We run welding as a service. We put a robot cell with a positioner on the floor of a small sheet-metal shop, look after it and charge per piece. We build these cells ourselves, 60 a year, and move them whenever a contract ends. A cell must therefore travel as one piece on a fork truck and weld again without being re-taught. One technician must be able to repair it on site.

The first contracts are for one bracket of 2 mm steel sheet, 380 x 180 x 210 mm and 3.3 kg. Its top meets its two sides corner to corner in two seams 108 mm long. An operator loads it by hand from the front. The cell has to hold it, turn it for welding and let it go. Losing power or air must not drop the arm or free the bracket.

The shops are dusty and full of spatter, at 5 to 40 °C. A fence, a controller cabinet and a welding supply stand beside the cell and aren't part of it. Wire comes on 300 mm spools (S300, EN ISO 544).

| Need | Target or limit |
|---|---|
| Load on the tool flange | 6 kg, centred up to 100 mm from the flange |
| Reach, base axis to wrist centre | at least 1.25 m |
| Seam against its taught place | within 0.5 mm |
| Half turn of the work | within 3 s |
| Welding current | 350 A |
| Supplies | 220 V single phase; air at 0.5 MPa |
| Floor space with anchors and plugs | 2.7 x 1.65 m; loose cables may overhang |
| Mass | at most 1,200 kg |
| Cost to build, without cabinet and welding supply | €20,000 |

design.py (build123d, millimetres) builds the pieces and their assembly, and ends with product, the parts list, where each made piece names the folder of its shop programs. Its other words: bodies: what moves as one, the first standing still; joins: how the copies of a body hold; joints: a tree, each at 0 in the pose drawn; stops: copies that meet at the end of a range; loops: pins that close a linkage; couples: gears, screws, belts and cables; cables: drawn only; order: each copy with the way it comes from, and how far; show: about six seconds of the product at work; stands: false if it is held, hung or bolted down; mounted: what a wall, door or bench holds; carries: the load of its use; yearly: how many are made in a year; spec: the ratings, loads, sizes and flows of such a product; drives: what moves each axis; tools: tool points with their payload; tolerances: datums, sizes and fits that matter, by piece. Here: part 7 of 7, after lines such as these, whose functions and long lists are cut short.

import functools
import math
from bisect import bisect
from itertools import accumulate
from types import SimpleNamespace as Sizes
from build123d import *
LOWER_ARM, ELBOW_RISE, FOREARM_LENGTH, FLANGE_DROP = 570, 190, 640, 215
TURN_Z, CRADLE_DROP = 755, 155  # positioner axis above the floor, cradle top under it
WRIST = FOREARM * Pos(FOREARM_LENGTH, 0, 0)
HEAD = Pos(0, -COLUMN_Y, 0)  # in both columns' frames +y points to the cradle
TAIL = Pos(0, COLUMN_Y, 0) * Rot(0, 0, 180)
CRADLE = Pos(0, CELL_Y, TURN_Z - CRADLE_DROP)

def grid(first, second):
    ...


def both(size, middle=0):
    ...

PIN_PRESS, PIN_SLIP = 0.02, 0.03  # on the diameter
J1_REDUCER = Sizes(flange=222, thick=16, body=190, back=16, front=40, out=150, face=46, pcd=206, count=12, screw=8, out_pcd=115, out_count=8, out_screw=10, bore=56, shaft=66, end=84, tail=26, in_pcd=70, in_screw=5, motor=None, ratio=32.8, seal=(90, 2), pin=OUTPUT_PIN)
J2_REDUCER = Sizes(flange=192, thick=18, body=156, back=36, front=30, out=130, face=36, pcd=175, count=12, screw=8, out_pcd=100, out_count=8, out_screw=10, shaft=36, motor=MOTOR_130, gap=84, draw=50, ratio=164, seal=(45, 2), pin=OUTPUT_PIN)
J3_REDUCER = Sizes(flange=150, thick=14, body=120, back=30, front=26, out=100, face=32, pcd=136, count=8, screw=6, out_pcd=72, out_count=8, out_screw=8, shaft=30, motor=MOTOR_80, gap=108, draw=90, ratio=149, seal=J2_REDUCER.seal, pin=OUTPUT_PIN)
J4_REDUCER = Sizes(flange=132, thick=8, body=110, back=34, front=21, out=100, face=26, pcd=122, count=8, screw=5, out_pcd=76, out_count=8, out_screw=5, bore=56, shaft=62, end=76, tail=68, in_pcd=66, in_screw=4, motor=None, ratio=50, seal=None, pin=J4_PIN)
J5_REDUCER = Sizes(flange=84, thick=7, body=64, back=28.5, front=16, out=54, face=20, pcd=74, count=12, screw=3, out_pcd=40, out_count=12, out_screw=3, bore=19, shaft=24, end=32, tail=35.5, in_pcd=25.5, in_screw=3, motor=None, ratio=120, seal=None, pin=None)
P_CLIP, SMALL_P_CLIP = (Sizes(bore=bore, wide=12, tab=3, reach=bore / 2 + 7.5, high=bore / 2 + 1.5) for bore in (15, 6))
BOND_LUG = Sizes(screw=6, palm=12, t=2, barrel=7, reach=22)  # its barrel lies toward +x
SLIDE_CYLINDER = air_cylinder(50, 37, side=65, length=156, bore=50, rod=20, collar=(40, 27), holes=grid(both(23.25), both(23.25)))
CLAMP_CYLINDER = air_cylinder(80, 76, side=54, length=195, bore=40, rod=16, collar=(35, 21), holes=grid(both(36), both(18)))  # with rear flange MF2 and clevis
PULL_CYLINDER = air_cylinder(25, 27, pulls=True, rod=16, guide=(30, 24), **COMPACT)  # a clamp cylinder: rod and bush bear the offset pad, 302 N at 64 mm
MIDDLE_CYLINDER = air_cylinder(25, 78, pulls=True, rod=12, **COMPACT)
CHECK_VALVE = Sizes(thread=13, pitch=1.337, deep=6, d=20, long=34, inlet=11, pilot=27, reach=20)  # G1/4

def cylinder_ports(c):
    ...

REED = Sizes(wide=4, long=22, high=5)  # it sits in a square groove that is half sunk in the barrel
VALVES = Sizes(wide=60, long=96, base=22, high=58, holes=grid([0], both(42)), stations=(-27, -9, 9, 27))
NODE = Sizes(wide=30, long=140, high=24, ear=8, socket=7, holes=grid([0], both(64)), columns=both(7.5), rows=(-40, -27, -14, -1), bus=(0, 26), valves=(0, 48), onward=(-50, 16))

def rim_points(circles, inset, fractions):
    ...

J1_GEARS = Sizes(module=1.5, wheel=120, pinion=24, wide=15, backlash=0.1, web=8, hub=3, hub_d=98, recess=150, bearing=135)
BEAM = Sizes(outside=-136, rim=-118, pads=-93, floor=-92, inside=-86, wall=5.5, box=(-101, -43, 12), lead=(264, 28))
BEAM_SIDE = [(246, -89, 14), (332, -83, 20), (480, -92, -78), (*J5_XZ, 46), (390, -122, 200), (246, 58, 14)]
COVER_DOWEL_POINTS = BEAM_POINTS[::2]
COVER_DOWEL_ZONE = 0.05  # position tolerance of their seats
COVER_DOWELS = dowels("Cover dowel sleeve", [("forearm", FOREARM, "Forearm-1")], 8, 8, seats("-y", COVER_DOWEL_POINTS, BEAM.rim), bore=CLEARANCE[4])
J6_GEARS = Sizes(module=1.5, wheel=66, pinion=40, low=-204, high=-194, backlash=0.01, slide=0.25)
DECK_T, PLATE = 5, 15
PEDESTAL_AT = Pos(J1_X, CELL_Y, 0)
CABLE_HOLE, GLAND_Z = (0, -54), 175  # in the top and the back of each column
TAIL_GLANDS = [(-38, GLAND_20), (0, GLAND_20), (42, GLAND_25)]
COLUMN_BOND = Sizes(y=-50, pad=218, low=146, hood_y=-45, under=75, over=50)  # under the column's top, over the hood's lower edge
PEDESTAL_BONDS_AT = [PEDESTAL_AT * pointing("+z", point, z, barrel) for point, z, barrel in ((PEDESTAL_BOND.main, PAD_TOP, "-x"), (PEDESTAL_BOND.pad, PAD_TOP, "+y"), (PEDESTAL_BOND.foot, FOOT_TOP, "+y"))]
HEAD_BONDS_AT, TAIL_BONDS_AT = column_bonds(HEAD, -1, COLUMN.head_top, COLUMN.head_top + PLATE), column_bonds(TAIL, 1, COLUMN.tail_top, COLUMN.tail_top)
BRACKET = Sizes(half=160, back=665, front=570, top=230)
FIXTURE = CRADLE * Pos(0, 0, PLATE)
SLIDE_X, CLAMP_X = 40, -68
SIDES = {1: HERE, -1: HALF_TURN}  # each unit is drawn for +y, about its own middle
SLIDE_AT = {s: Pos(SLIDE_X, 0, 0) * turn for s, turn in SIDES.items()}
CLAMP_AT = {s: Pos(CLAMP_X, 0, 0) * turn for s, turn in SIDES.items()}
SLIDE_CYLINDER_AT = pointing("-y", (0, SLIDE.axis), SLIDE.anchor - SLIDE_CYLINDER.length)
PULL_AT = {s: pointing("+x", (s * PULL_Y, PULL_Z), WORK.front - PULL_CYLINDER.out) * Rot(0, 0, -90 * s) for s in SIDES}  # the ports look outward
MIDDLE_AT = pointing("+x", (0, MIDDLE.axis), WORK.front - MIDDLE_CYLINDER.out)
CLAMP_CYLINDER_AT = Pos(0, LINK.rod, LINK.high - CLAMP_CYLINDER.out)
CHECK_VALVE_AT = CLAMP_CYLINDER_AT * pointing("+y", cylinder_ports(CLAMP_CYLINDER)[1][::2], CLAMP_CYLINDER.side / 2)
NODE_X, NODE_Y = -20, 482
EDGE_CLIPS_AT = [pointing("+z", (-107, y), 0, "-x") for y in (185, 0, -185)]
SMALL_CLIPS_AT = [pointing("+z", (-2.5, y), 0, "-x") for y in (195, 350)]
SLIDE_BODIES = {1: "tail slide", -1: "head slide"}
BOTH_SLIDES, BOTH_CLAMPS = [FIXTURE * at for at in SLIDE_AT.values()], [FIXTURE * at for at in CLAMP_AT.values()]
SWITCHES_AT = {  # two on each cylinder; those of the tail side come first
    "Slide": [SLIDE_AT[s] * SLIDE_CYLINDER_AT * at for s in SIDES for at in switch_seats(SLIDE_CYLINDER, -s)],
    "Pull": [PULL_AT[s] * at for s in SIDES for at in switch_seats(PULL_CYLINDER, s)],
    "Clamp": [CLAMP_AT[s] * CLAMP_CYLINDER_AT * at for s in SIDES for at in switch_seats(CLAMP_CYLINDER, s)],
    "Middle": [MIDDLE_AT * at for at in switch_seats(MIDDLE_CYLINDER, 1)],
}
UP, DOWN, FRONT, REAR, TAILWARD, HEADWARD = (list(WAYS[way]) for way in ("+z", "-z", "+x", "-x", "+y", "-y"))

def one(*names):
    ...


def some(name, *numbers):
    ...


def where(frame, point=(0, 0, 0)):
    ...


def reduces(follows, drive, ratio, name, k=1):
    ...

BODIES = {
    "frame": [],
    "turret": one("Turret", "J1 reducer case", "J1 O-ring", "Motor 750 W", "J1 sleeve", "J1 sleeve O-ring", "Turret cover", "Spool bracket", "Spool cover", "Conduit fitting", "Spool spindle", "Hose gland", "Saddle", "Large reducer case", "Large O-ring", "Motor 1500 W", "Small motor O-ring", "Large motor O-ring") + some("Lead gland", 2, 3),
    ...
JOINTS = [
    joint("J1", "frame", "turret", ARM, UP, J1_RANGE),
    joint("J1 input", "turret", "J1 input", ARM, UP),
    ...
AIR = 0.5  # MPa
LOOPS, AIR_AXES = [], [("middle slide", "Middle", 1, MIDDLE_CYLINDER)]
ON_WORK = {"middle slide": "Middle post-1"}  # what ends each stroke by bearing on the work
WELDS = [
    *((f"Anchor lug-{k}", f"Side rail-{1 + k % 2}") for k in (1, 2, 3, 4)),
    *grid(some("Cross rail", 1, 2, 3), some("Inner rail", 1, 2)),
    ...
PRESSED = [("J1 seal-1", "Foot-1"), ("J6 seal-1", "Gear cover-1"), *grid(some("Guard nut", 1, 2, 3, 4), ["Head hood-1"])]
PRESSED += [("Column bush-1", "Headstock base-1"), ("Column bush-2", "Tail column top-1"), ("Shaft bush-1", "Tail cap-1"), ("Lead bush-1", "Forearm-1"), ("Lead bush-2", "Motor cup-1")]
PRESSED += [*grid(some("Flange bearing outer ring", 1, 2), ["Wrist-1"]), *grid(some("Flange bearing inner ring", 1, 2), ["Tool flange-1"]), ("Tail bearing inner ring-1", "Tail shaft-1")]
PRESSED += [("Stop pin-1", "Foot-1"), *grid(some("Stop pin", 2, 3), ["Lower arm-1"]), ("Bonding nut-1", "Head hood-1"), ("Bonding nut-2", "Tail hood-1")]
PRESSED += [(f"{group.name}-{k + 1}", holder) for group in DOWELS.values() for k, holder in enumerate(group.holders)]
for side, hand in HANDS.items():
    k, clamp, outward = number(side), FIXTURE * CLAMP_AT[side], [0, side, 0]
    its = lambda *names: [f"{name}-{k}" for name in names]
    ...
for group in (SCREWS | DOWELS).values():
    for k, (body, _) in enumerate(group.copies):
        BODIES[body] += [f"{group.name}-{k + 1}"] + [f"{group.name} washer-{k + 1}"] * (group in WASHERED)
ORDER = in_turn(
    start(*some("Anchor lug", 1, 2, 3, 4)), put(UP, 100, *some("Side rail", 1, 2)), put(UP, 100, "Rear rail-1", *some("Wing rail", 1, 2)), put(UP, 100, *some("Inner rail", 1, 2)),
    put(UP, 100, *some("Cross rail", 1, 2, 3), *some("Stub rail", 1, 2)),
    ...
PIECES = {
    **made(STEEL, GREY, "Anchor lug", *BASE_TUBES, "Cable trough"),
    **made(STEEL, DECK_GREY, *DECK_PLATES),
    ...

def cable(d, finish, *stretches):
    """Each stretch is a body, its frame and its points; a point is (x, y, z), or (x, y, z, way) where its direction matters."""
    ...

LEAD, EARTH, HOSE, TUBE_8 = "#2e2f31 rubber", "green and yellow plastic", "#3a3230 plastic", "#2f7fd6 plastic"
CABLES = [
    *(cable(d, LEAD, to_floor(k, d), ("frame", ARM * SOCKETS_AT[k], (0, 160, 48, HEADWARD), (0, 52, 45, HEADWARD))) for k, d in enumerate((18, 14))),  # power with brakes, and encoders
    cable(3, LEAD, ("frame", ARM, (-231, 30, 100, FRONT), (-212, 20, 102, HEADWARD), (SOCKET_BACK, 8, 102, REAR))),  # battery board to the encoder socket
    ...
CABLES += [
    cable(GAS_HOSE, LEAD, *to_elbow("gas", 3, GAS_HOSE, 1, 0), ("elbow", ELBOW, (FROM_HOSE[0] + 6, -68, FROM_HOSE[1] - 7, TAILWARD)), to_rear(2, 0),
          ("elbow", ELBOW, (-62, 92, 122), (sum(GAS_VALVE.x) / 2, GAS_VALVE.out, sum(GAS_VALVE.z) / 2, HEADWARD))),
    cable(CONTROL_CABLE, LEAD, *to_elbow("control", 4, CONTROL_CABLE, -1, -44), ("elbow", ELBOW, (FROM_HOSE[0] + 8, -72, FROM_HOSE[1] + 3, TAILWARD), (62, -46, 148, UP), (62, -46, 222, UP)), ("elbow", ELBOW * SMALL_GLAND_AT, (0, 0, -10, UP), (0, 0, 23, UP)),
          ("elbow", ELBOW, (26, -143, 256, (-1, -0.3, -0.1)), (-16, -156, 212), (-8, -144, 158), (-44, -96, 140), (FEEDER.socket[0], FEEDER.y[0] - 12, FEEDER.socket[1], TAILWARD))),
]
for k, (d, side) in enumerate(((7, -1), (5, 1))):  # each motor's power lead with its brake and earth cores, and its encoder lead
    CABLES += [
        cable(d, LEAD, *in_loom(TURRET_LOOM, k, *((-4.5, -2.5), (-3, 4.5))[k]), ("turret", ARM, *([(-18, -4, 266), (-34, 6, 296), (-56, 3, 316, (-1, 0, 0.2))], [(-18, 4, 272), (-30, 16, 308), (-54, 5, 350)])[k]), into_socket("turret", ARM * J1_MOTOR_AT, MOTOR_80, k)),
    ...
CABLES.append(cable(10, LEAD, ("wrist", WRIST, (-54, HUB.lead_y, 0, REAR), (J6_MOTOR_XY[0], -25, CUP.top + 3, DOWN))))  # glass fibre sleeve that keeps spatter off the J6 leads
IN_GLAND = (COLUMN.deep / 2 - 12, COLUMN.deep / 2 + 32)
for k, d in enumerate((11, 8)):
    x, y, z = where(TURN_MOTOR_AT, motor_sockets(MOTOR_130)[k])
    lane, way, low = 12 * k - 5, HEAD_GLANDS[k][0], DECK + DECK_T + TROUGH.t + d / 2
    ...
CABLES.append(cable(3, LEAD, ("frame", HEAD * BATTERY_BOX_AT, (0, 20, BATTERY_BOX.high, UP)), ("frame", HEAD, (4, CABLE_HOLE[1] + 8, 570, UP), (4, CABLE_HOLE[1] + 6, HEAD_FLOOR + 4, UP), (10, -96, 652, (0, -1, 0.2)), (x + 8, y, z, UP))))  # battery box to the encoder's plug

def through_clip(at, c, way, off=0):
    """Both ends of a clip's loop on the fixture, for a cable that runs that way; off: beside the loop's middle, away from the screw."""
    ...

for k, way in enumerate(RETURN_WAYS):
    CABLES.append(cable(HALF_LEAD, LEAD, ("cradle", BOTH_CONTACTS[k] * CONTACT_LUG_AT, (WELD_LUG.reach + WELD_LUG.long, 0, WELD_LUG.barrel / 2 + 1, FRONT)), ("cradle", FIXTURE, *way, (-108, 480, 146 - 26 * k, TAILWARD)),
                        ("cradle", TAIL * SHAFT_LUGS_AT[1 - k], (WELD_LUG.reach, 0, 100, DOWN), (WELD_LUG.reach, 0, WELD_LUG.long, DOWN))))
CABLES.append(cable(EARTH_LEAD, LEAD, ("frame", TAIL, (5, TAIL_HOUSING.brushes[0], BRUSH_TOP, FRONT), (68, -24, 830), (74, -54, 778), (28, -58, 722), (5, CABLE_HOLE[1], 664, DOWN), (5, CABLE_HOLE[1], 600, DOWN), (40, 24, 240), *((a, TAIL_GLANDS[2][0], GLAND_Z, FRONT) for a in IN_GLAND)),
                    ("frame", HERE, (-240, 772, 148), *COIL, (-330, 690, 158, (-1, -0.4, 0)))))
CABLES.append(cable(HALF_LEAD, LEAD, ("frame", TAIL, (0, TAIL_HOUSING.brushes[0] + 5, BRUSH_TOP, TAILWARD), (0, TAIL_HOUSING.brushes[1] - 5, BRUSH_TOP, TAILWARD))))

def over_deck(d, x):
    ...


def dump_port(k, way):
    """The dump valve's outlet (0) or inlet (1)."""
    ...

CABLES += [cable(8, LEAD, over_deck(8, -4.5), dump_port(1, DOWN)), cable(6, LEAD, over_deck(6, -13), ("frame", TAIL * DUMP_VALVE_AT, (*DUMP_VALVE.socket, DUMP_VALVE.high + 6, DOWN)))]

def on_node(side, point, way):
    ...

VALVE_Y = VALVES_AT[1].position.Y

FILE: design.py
VALVE_END, VALVE_BACK, ONWARD_Y = VALVE_Y + VALVES.long / 2, CLAMP_X - VALVES.wide / 2, NODE_Y + NODE.onward[0]
ON_FIXTURE = [[("cradle", FIXTURE, (-50, 590, 95), (CLAMP_X - 14, VALVE_END, 11, HEADWARD))], [("cradle", FIXTURE, (NODE_X, 560, 116, (0, -1, -0.5))), on_node(1, NODE.bus, DOWN)]]
for d, x, (way, _), end in zip((8, 7), both(4.5), TAIL_GLANDS, ON_FIXTURE):
    source = [dump_port(0, UP), ("frame", TAIL, (262, way, 245, DOWN))] if x < 0 else [over_deck(d, x)]
    CABLES.append(cable(d, LEAD, *source,
                        ("frame", TAIL, *((a, way, GLAND_Z, REAR) for a in IN_GLAND[::-1]), (20, x - 36, 280), (-6, CABLE_HOLE[1] + x, 600, UP), (-6, CABLE_HOLE[1] + x, 665, UP), (x - 2, -73, 725, UP), (x, -45, TURN_Z, TAILWARD)),
                        ("cradle", CRADLE, (-x, BRACKET.back - PLATE, CRADLE_DROP, HEADWARD)), *end))
# and on through the clips on the rear edge, to those of the head side
AIR_END = [(VALVE_BACK, 461, 11, REAR), (-127, 430, 11, HEADWARD)]
BUS_END = [(x, ONWARD_Y, NODE.onward[1], REAR) for x in (NODE_X - NODE.wide / 2 - 2, -92)] + [(-120, 404, NODE.onward[1], HEADWARD)]
for d, off, end in ((8, 3.5, AIR_END), (7, -4, BUS_END)):
    clipped = [p for at in EDGE_CLIPS_AT for p in through_clip(at, P_CLIP, HEADWARD, off)]
    CABLES.append(cable(d, LEAD, ("cradle", FIXTURE, *end, *clipped, *((x, -y, z, (-u, v, -w)) for x, y, z, (u, v, w) in end[::-1]))))
for side in SIDES:  # each node switches the eight coils beside it
    CABLES.append(cable(6, LEAD, on_node(side, NODE.valves, UP), ("cradle", FIXTURE, (-26, side * 551, 54, (-0.4, side, 0)), (-42, side * 571, 33, (-0.5, 0, -1)), (CLAMP_X + 14, side * VALVE_END, 11, (0, -side, 0)))))


def switch_lead(name, k, body, socket, *over):
    """From a reed switch to its input (column, row) on the node of its side; over is drawn for the tail side."""
    side = 1 if k < 2 else -1
    column, row = NODE.columns[::side][socket[0]], NODE.rows[socket[1]]
    stretches = [(on, FIXTURE, *((x, side * y, z, (u, side * v, w)) for x, y, z, (u, v, w) in points)) for on, *points in over]
    return cable(3, LEAD, (body, FIXTURE * SWITCHES_AT[name][k], (0, 0, REED.high, UP)), *stretches, on_node(side, (column, row), DOWN))


for k in range(4):
    end, slide = k % 2, SLIDE_BODIES[1 if k < 2 else -1]
    under = SWITCHES_AT["Pull"][k].position.X
    CABLES += [
        switch_lead("Slide", k, "cradle", (1, 2 + end)),
        switch_lead("Pull", k, slide, (0, 2 + end), (slide, (under - 2, 244, 184, (-0.2, 1, 0))), ("cradle", (-16 - 6 * end, 400, 150, (-0.1, 1, -0.6)))),
        switch_lead("Clamp", k, "cradle", (0, 1 - end), ("cradle", (-24, 392, (146, 70)[end], (0, 1, -0.1)))),
    ]
for k, off in enumerate(both(1.5)):
    CABLES.append(switch_lead("Middle", k, "cradle", (1, k), ("cradle", (-22 - 6 * k, 84, 22, (0.2, 1, 0)), (-14 - off, 160, 18, TAILWARD), *(p for at in SMALL_CLIPS_AT for p in through_clip(at, SMALL_P_CLIP, TAILWARD, off)), (-13 - off, 404, 40, (0, 0.6, 1)), (-13, 426 + 6 * k, 54 + 6 * k, TAILWARD))))


def strap(first, second, frame, *over):
    """A bonding strap between two lugs."""
    barrel = (BOND_LUG.reach, 0, BOND_LUG.barrel / 2 + 0.5)
    return cable(6, EARTH, ("frame", first, (*barrel, FRONT)), ("frame", frame, *over), *([("frame", second, (*barrel, REAR))] if second else []))


CABLES += [
    strap(PEDESTAL_BONDS_AT[0], None, PEDESTAL_AT, (-290, 58, 114, (-1, -0.1, -0.3)), (-380, 30, 24, (-0.7, -0.5, -0.6)), (-470, -130, 3, (-0.3, -1, 0)), (-520, -400, 3, HEADWARD), (-464, -800, 3, HEADWARD)),  # from the cabinet's earth bar
    strap(*PEDESTAL_BONDS_AT[1:], PEDESTAL_AT, (-208, 32, 136, (0.2, 1, 0.5)), (-184, 54, 144, FRONT), (-160, 28, 138, (0, -1, -0.2))),
]
for bonds, frame, back in ((HEAD_BONDS_AT, HEAD, -1), (TAIL_BONDS_AT, TAIL, 1)):
    between = sum(at.position.Z for at in bonds[2:]) / 2
    CABLES += [strap(*bonds[:2], frame, (back * 214, 2, 136, (-0.2 * back, 1, 0.5)), (back * 180, 30, 146, (-back, 0, 0))), strap(*bonds[2:], frame, (back * 182, COLUMN_BOND.hood_y, between, UP))]


def air_tube(side, station, k, body, frame, c, *over):
    """From a valve to the front (0) or rear (1) port of a cylinder."""
    valve = (CLAMP_X + 24 * k - 12, side * (VALVE_Y + VALVES.stations[station]), VALVES.high, UP)
    port = (body, frame, (*cylinder_ports(c)[k], HEADWARD))
    if c is CLAMP_CYLINDER and k:
        port = (body, FIXTURE * CLAMP_AT[side] * CHECK_VALVE_AT, (0, -CHECK_VALVE.reach, CHECK_VALVE.inlet, TAILWARD))
    return cable(8, TUBE_8, ("cradle", FIXTURE, valve, *((x, side * y, z) for x, y, z in over)), port)


for side, k in grid(SIDES, (0, 1)):
    CABLES += [
        air_tube(side, 2, k, "cradle", FIXTURE * CLAMP_AT[side] * CLAMP_CYLINDER_AT, CLAMP_CYLINDER, *([(-78, 478, 170)], [(-50, 455, 108)])[k]),
        air_tube(side, 1, k, SLIDE_BODIES[side], FIXTURE * PULL_AT[side], PULL_CYLINDER, (-40 + 14 * k, 480, 190 + 12 * k), (26 - 12 * k, 390, 250 - 14 * k)),
        air_tube(side, 0, k, "cradle", FIXTURE * SLIDE_AT[side] * SLIDE_CYLINDER_AT, SLIDE_CYLINDER, (-56 + 14 * k, 456 + 36 * k, 180), (6, 440 + 86 * k, 216 - 8 * k)),
    ]
CABLES += [air_tube(-1, 3, k, "cradle", FIXTURE * MIDDLE_AT, MIDDLE_CYLINDER, (-110 - 6 * k, 510, 100 + 12 * k), (-126, 400, 72 + 10 * k), (-130, 150, 44 + 10 * k), (-76, 56 + 14 * k, 34 + 4 * k), (-26 - 12 * k, 48 + 10 * k, 72), (-14 - 32 * k, 24 + 3 * k, 100)) for k in (0, 1)]
for at in BOTH_CLAMPS:  # pilot lines, from the opening side
    _, y, z = cylinder_ports(CLAMP_CYLINDER)[0]
    CABLES.append(cable(4, TUBE_8, ("cradle", at * CLAMP_CYLINDER_AT, (0, y - 6, z - 6.5, DOWN)), ("cradle", at * CHECK_VALVE_AT, (0, -CHECK_VALVE.reach, CHECK_VALVE.pilot, TAILWARD))))

# The positioner tilts the work toward the robot, so that both seams are welded downhill; then the robot goes home and the fixture opens.
WELD_TILT = -30
TAIL_SEAM = [  # seconds, and J1 to J6: over the seam, its start at the bend, its middle, its end, and clear again
    (0.9, 32.61, 0.12, 21.33, -16.86, -17.78, 79.65),
    (0.3, 28.48, 6.64, 22.87, -17.82, -23.98, 84.64),
    (0.4, 30.03, 4.99, 27.23, -17.76, -24.19, 85.14),
    (0.4, 31.71, 3.58, 31.39, -17.64, -24.4, 85.57),
    (0.3, 35.53, -3.16, 28.57, -16.31, -17.73, 80.24),
]
WELDING = [(seconds, WELD_TILT, side * j1, j2, j3, side * j4, j5, side * j6) for side in SIDES for seconds, j1, j2, j3, j4, j5, j6 in TAIL_SEAM] + [(0.9, 0, 0, 0, 0, 0, 0, 0)]
SHOW = [{"move": dict(zip(("positioner", "J1", "J2", "J3", "J4", "J5", "J6"), pose)), "seconds": seconds} for seconds, *pose in WELDING]
SHOW += [{"move": {axis: c.travel for axis, name, _, c in AIR_AXES if (name == "Slide") == last}, "seconds": 0.4} for last in (False, True)]


def sleeve_seats(side, d):
    """The six seats of the cover's dowel sleeves, on that side of the joint face. They are reamed in the set-up that faces it, and measured from it and the two seats farthest apart."""
    axes = [[x, BEAM.rim + side * COVER_DOWELS.grip / 2, z] for x, z in COVER_DOWEL_POINTS]
    (x, z), = rim_points(BEAM_SIDE, BEAM.wall / 2, [0.05])
    return {"datums": [[x, BEAM.rim, z], axes[0], axes[3]], "features": [{"at": at, "d": d, "position": COVER_DOWEL_ZONE} for at in axes]}


product = {
    "name": "Robotic welding cell with positioner",
    "yearly": 60,
    "pieces": PIECES,
    "bodies": BODIES,
    "joins": [[a, b, "weld"] for a, b in WELDS] + [[a, b, "press"] for a, b in PRESSED],
    "joints": JOINTS,
    "loops": LOOPS,
    "stops": [{"joint": axis, "at": 0, "between": [copy, "Workpiece-1"]} for axis, copy in ON_WORK.items()]
    + [{"joint": axis, "at": c.travel, "between": some(f"{name} piston", k) + some(f"{name} cylinder", k)} for axis, name, k, c in AIR_AXES],

    "couples": [
        reduces("J1 input", "J1", J1_REDUCER.ratio, "J1"),
        {"follows": "J1 rotor", "drive": "J1 input", "ratio": -J1_GEARS.wheel / J1_GEARS.pinion, "between": one("J1 pinion", "Centre gear")},
        reduces("J2 rotor", "J2", J2_REDUCER.ratio, "Large"),
        reduces("J3 rotor", "J3", -J3_REDUCER.ratio, "J3"),
        reduces("J4 input", "J4", -J4_REDUCER.ratio, "J4"),
        {"follows": "J4 rotor", "drive": "J4 input", "between": one("J4 motor pulley", "J4 pulley"), "belt": "J4 belt-1"},
        reduces("J5 input", "J5", -J5_REDUCER.ratio, "J5"),
        {"follows": "J5 idler", "drive": "J5 input", "between": one("Idler wheel", "J5 pulley"), "belt": "J5 belt-1"},
        {"follows": "J5 rotor", "drive": "J5 idler", "between": one("J5 motor pulley", "Idler wheel"), "belt": "J5 motor belt-1"},
        {"follows": "J6 drive", "drive": "J6", "ratio": -J6_GEARS.wheel / J6_GEARS.pinion, "between": one("J6 pinion", "Tool flange")},
        reduces("positioner rotor", "positioner", J2_REDUCER.ratio, "Large", 2),
    ],
    # Servo axes: rated at no more than the reducer bears, nor than motor x ratio x 0.8 (0.7 through a strain wave reducer). Speeds at 3,000 rpm or less; J5 at 4,500.
    # Air axes: rated on the rod's side of the piston, peak on its full face.
    "drives": [
        {"joint": name, "by": by, "rated": rated, "peak": peak, "speed": speed, "brake": True}
        for name, by, rated, peak, speed in (
            ("J1", one("Motor 750 W", "Rotor 750 W"), 313, 930, 110),
            ("J2", one("Motor 1500 W", "Rotor 1500 W"), 600, 1500, 110),
            ("J3", ["Motor 750 W-2", "Rotor 750 W-2"], 245, 610, 121),
            ("J4", one("Motor 200 W", "Rotor 200 W"), 31, 90, 222),
            ("J5", one("Motor 100 W", "Rotor 100 W"), 29, 70, 205),
            ("J6", one("J6 gear motor", "J6 gear motor shaft"), 12, 26, 360),
            ("positioner", ["Motor 1500 W-2", "Rotor 1500 W-2"], 500, 900, 70),
        )
    ] + [{"joint": axis, "by": some(f"{name} cylinder", k) + some(f"{name} piston", k), "rated": round(AIR * math.pi * (c.bore**2 - c.rod**2) / 4), "peak": round(AIR * math.pi * c.bore**2 / 4), "speed": 100} for axis, name, k, c in AIR_AXES],
    "tools": [{"on": "Tool flange-1", "at": where(WRIST, (0, 0, -FLANGE_DROP)), "payload_kg": 6}],
    # Supplies, all from the controller cabinet and the welding supply, which stand apart:
    #   220 V single phase, 25 A: seven servo drives. J2 and positioner 8 A (24 A peak), J1 and J3 4.5 A (13.5 A), J4 1.6 A, J5 and J6 1.1 A; power cable, and the positioner's own
    #   a 25 A breaker guards the supply, and each drive its motor against overload; in the connector, J2's phases take three 10 A contacts each, J1's and J3's two
    #   24 V, 6.5 A: seven brakes through their relays (power cable); dump valve, pressure switch and collision sensor on the controller's outputs and inputs (dump valve and control cables)
    #   24 V, 2 A in the bus cable (one data pair, a pair for the nodes and their inputs, a pair for the coils): two nodes on the cradle. Each switches one valve block's eight 2 W coils;
    #     the tail one reads eight reed switches, the head one six, each by its own lead. The cradle turns and the arc strikes only when all seven cylinders are reported shut
    #   5 V, 1.5 A from the drives: seven encoders (encoder cables); while the power is off, 3.6 V from the battery board keeps the arm's six, and from the battery box the positioner's
    #   welding supply, 34 V 350 A: 95 mm2 lead, insulated feeder, torch cable, arc, work, two contact bars, a 50 mm2 lead from each, tail shaft, slip ring, insulated brushes, 70 mm2 earth lead
    #     that return is insulated from the frame, under the tail housing and between cradle and brackets, so that none of it can cross a bearing, the reducer or an earth core
    #   protective earth: 16 mm2 from the cabinet to the welded base, and straps on to pedestal, columns and hoods; the arm by its connector plate, each motor by a core of its lead
    #   from the welding supply too: 24 V 4 A for feeder motor and gas valve (control cable), and gas through its own hose to that valve and on through the torch cable
    #   air, 0.5 MPa, from the shop's filter and regulator: through the dump valve and the tail shaft to both valve blocks; the passages inside valves and cylinders aren't drawn
    #   the leads of J4 part at plugs behind the rear plate, those of J5 and J6 under the side cover, and those of J6 again under the motor cup; each way lets a plug pass beside the other lead
    #   the stop buttons on cabinet and desk, and the user's fence, open a two-channel safety relay: it cuts the drives, drops the brakes, opens the welding supply's contactor (arc, feeder, gas) and drops the dump valve
    #   all cylinders then go slack but the two link clamps, whose check valves keep the work on the nest; their buttons free them. The fixture shuts only on the desk's two-hand buttons, and under 0.4 MPa the pressure switch stops the cell
    "cables": CABLES,
    "tolerances": {"Forearm": sleeve_seats(1, COVER_DOWELS.d - PIN_PRESS), "Side cover": sleeve_seats(-1, COVER_DOWELS.d + PIN_SLIP)},
    "order": ORDER,
    "show": SHOW,
    "carries": [{"on": some("Contact bar", 1, 2), "newtons": 1000}],
    "mounted": some("Anchor lug", 1, 2, 3, 4),
    "stands": False,
    "spec": {"grams": 1_000_000, "volts": 220},
}
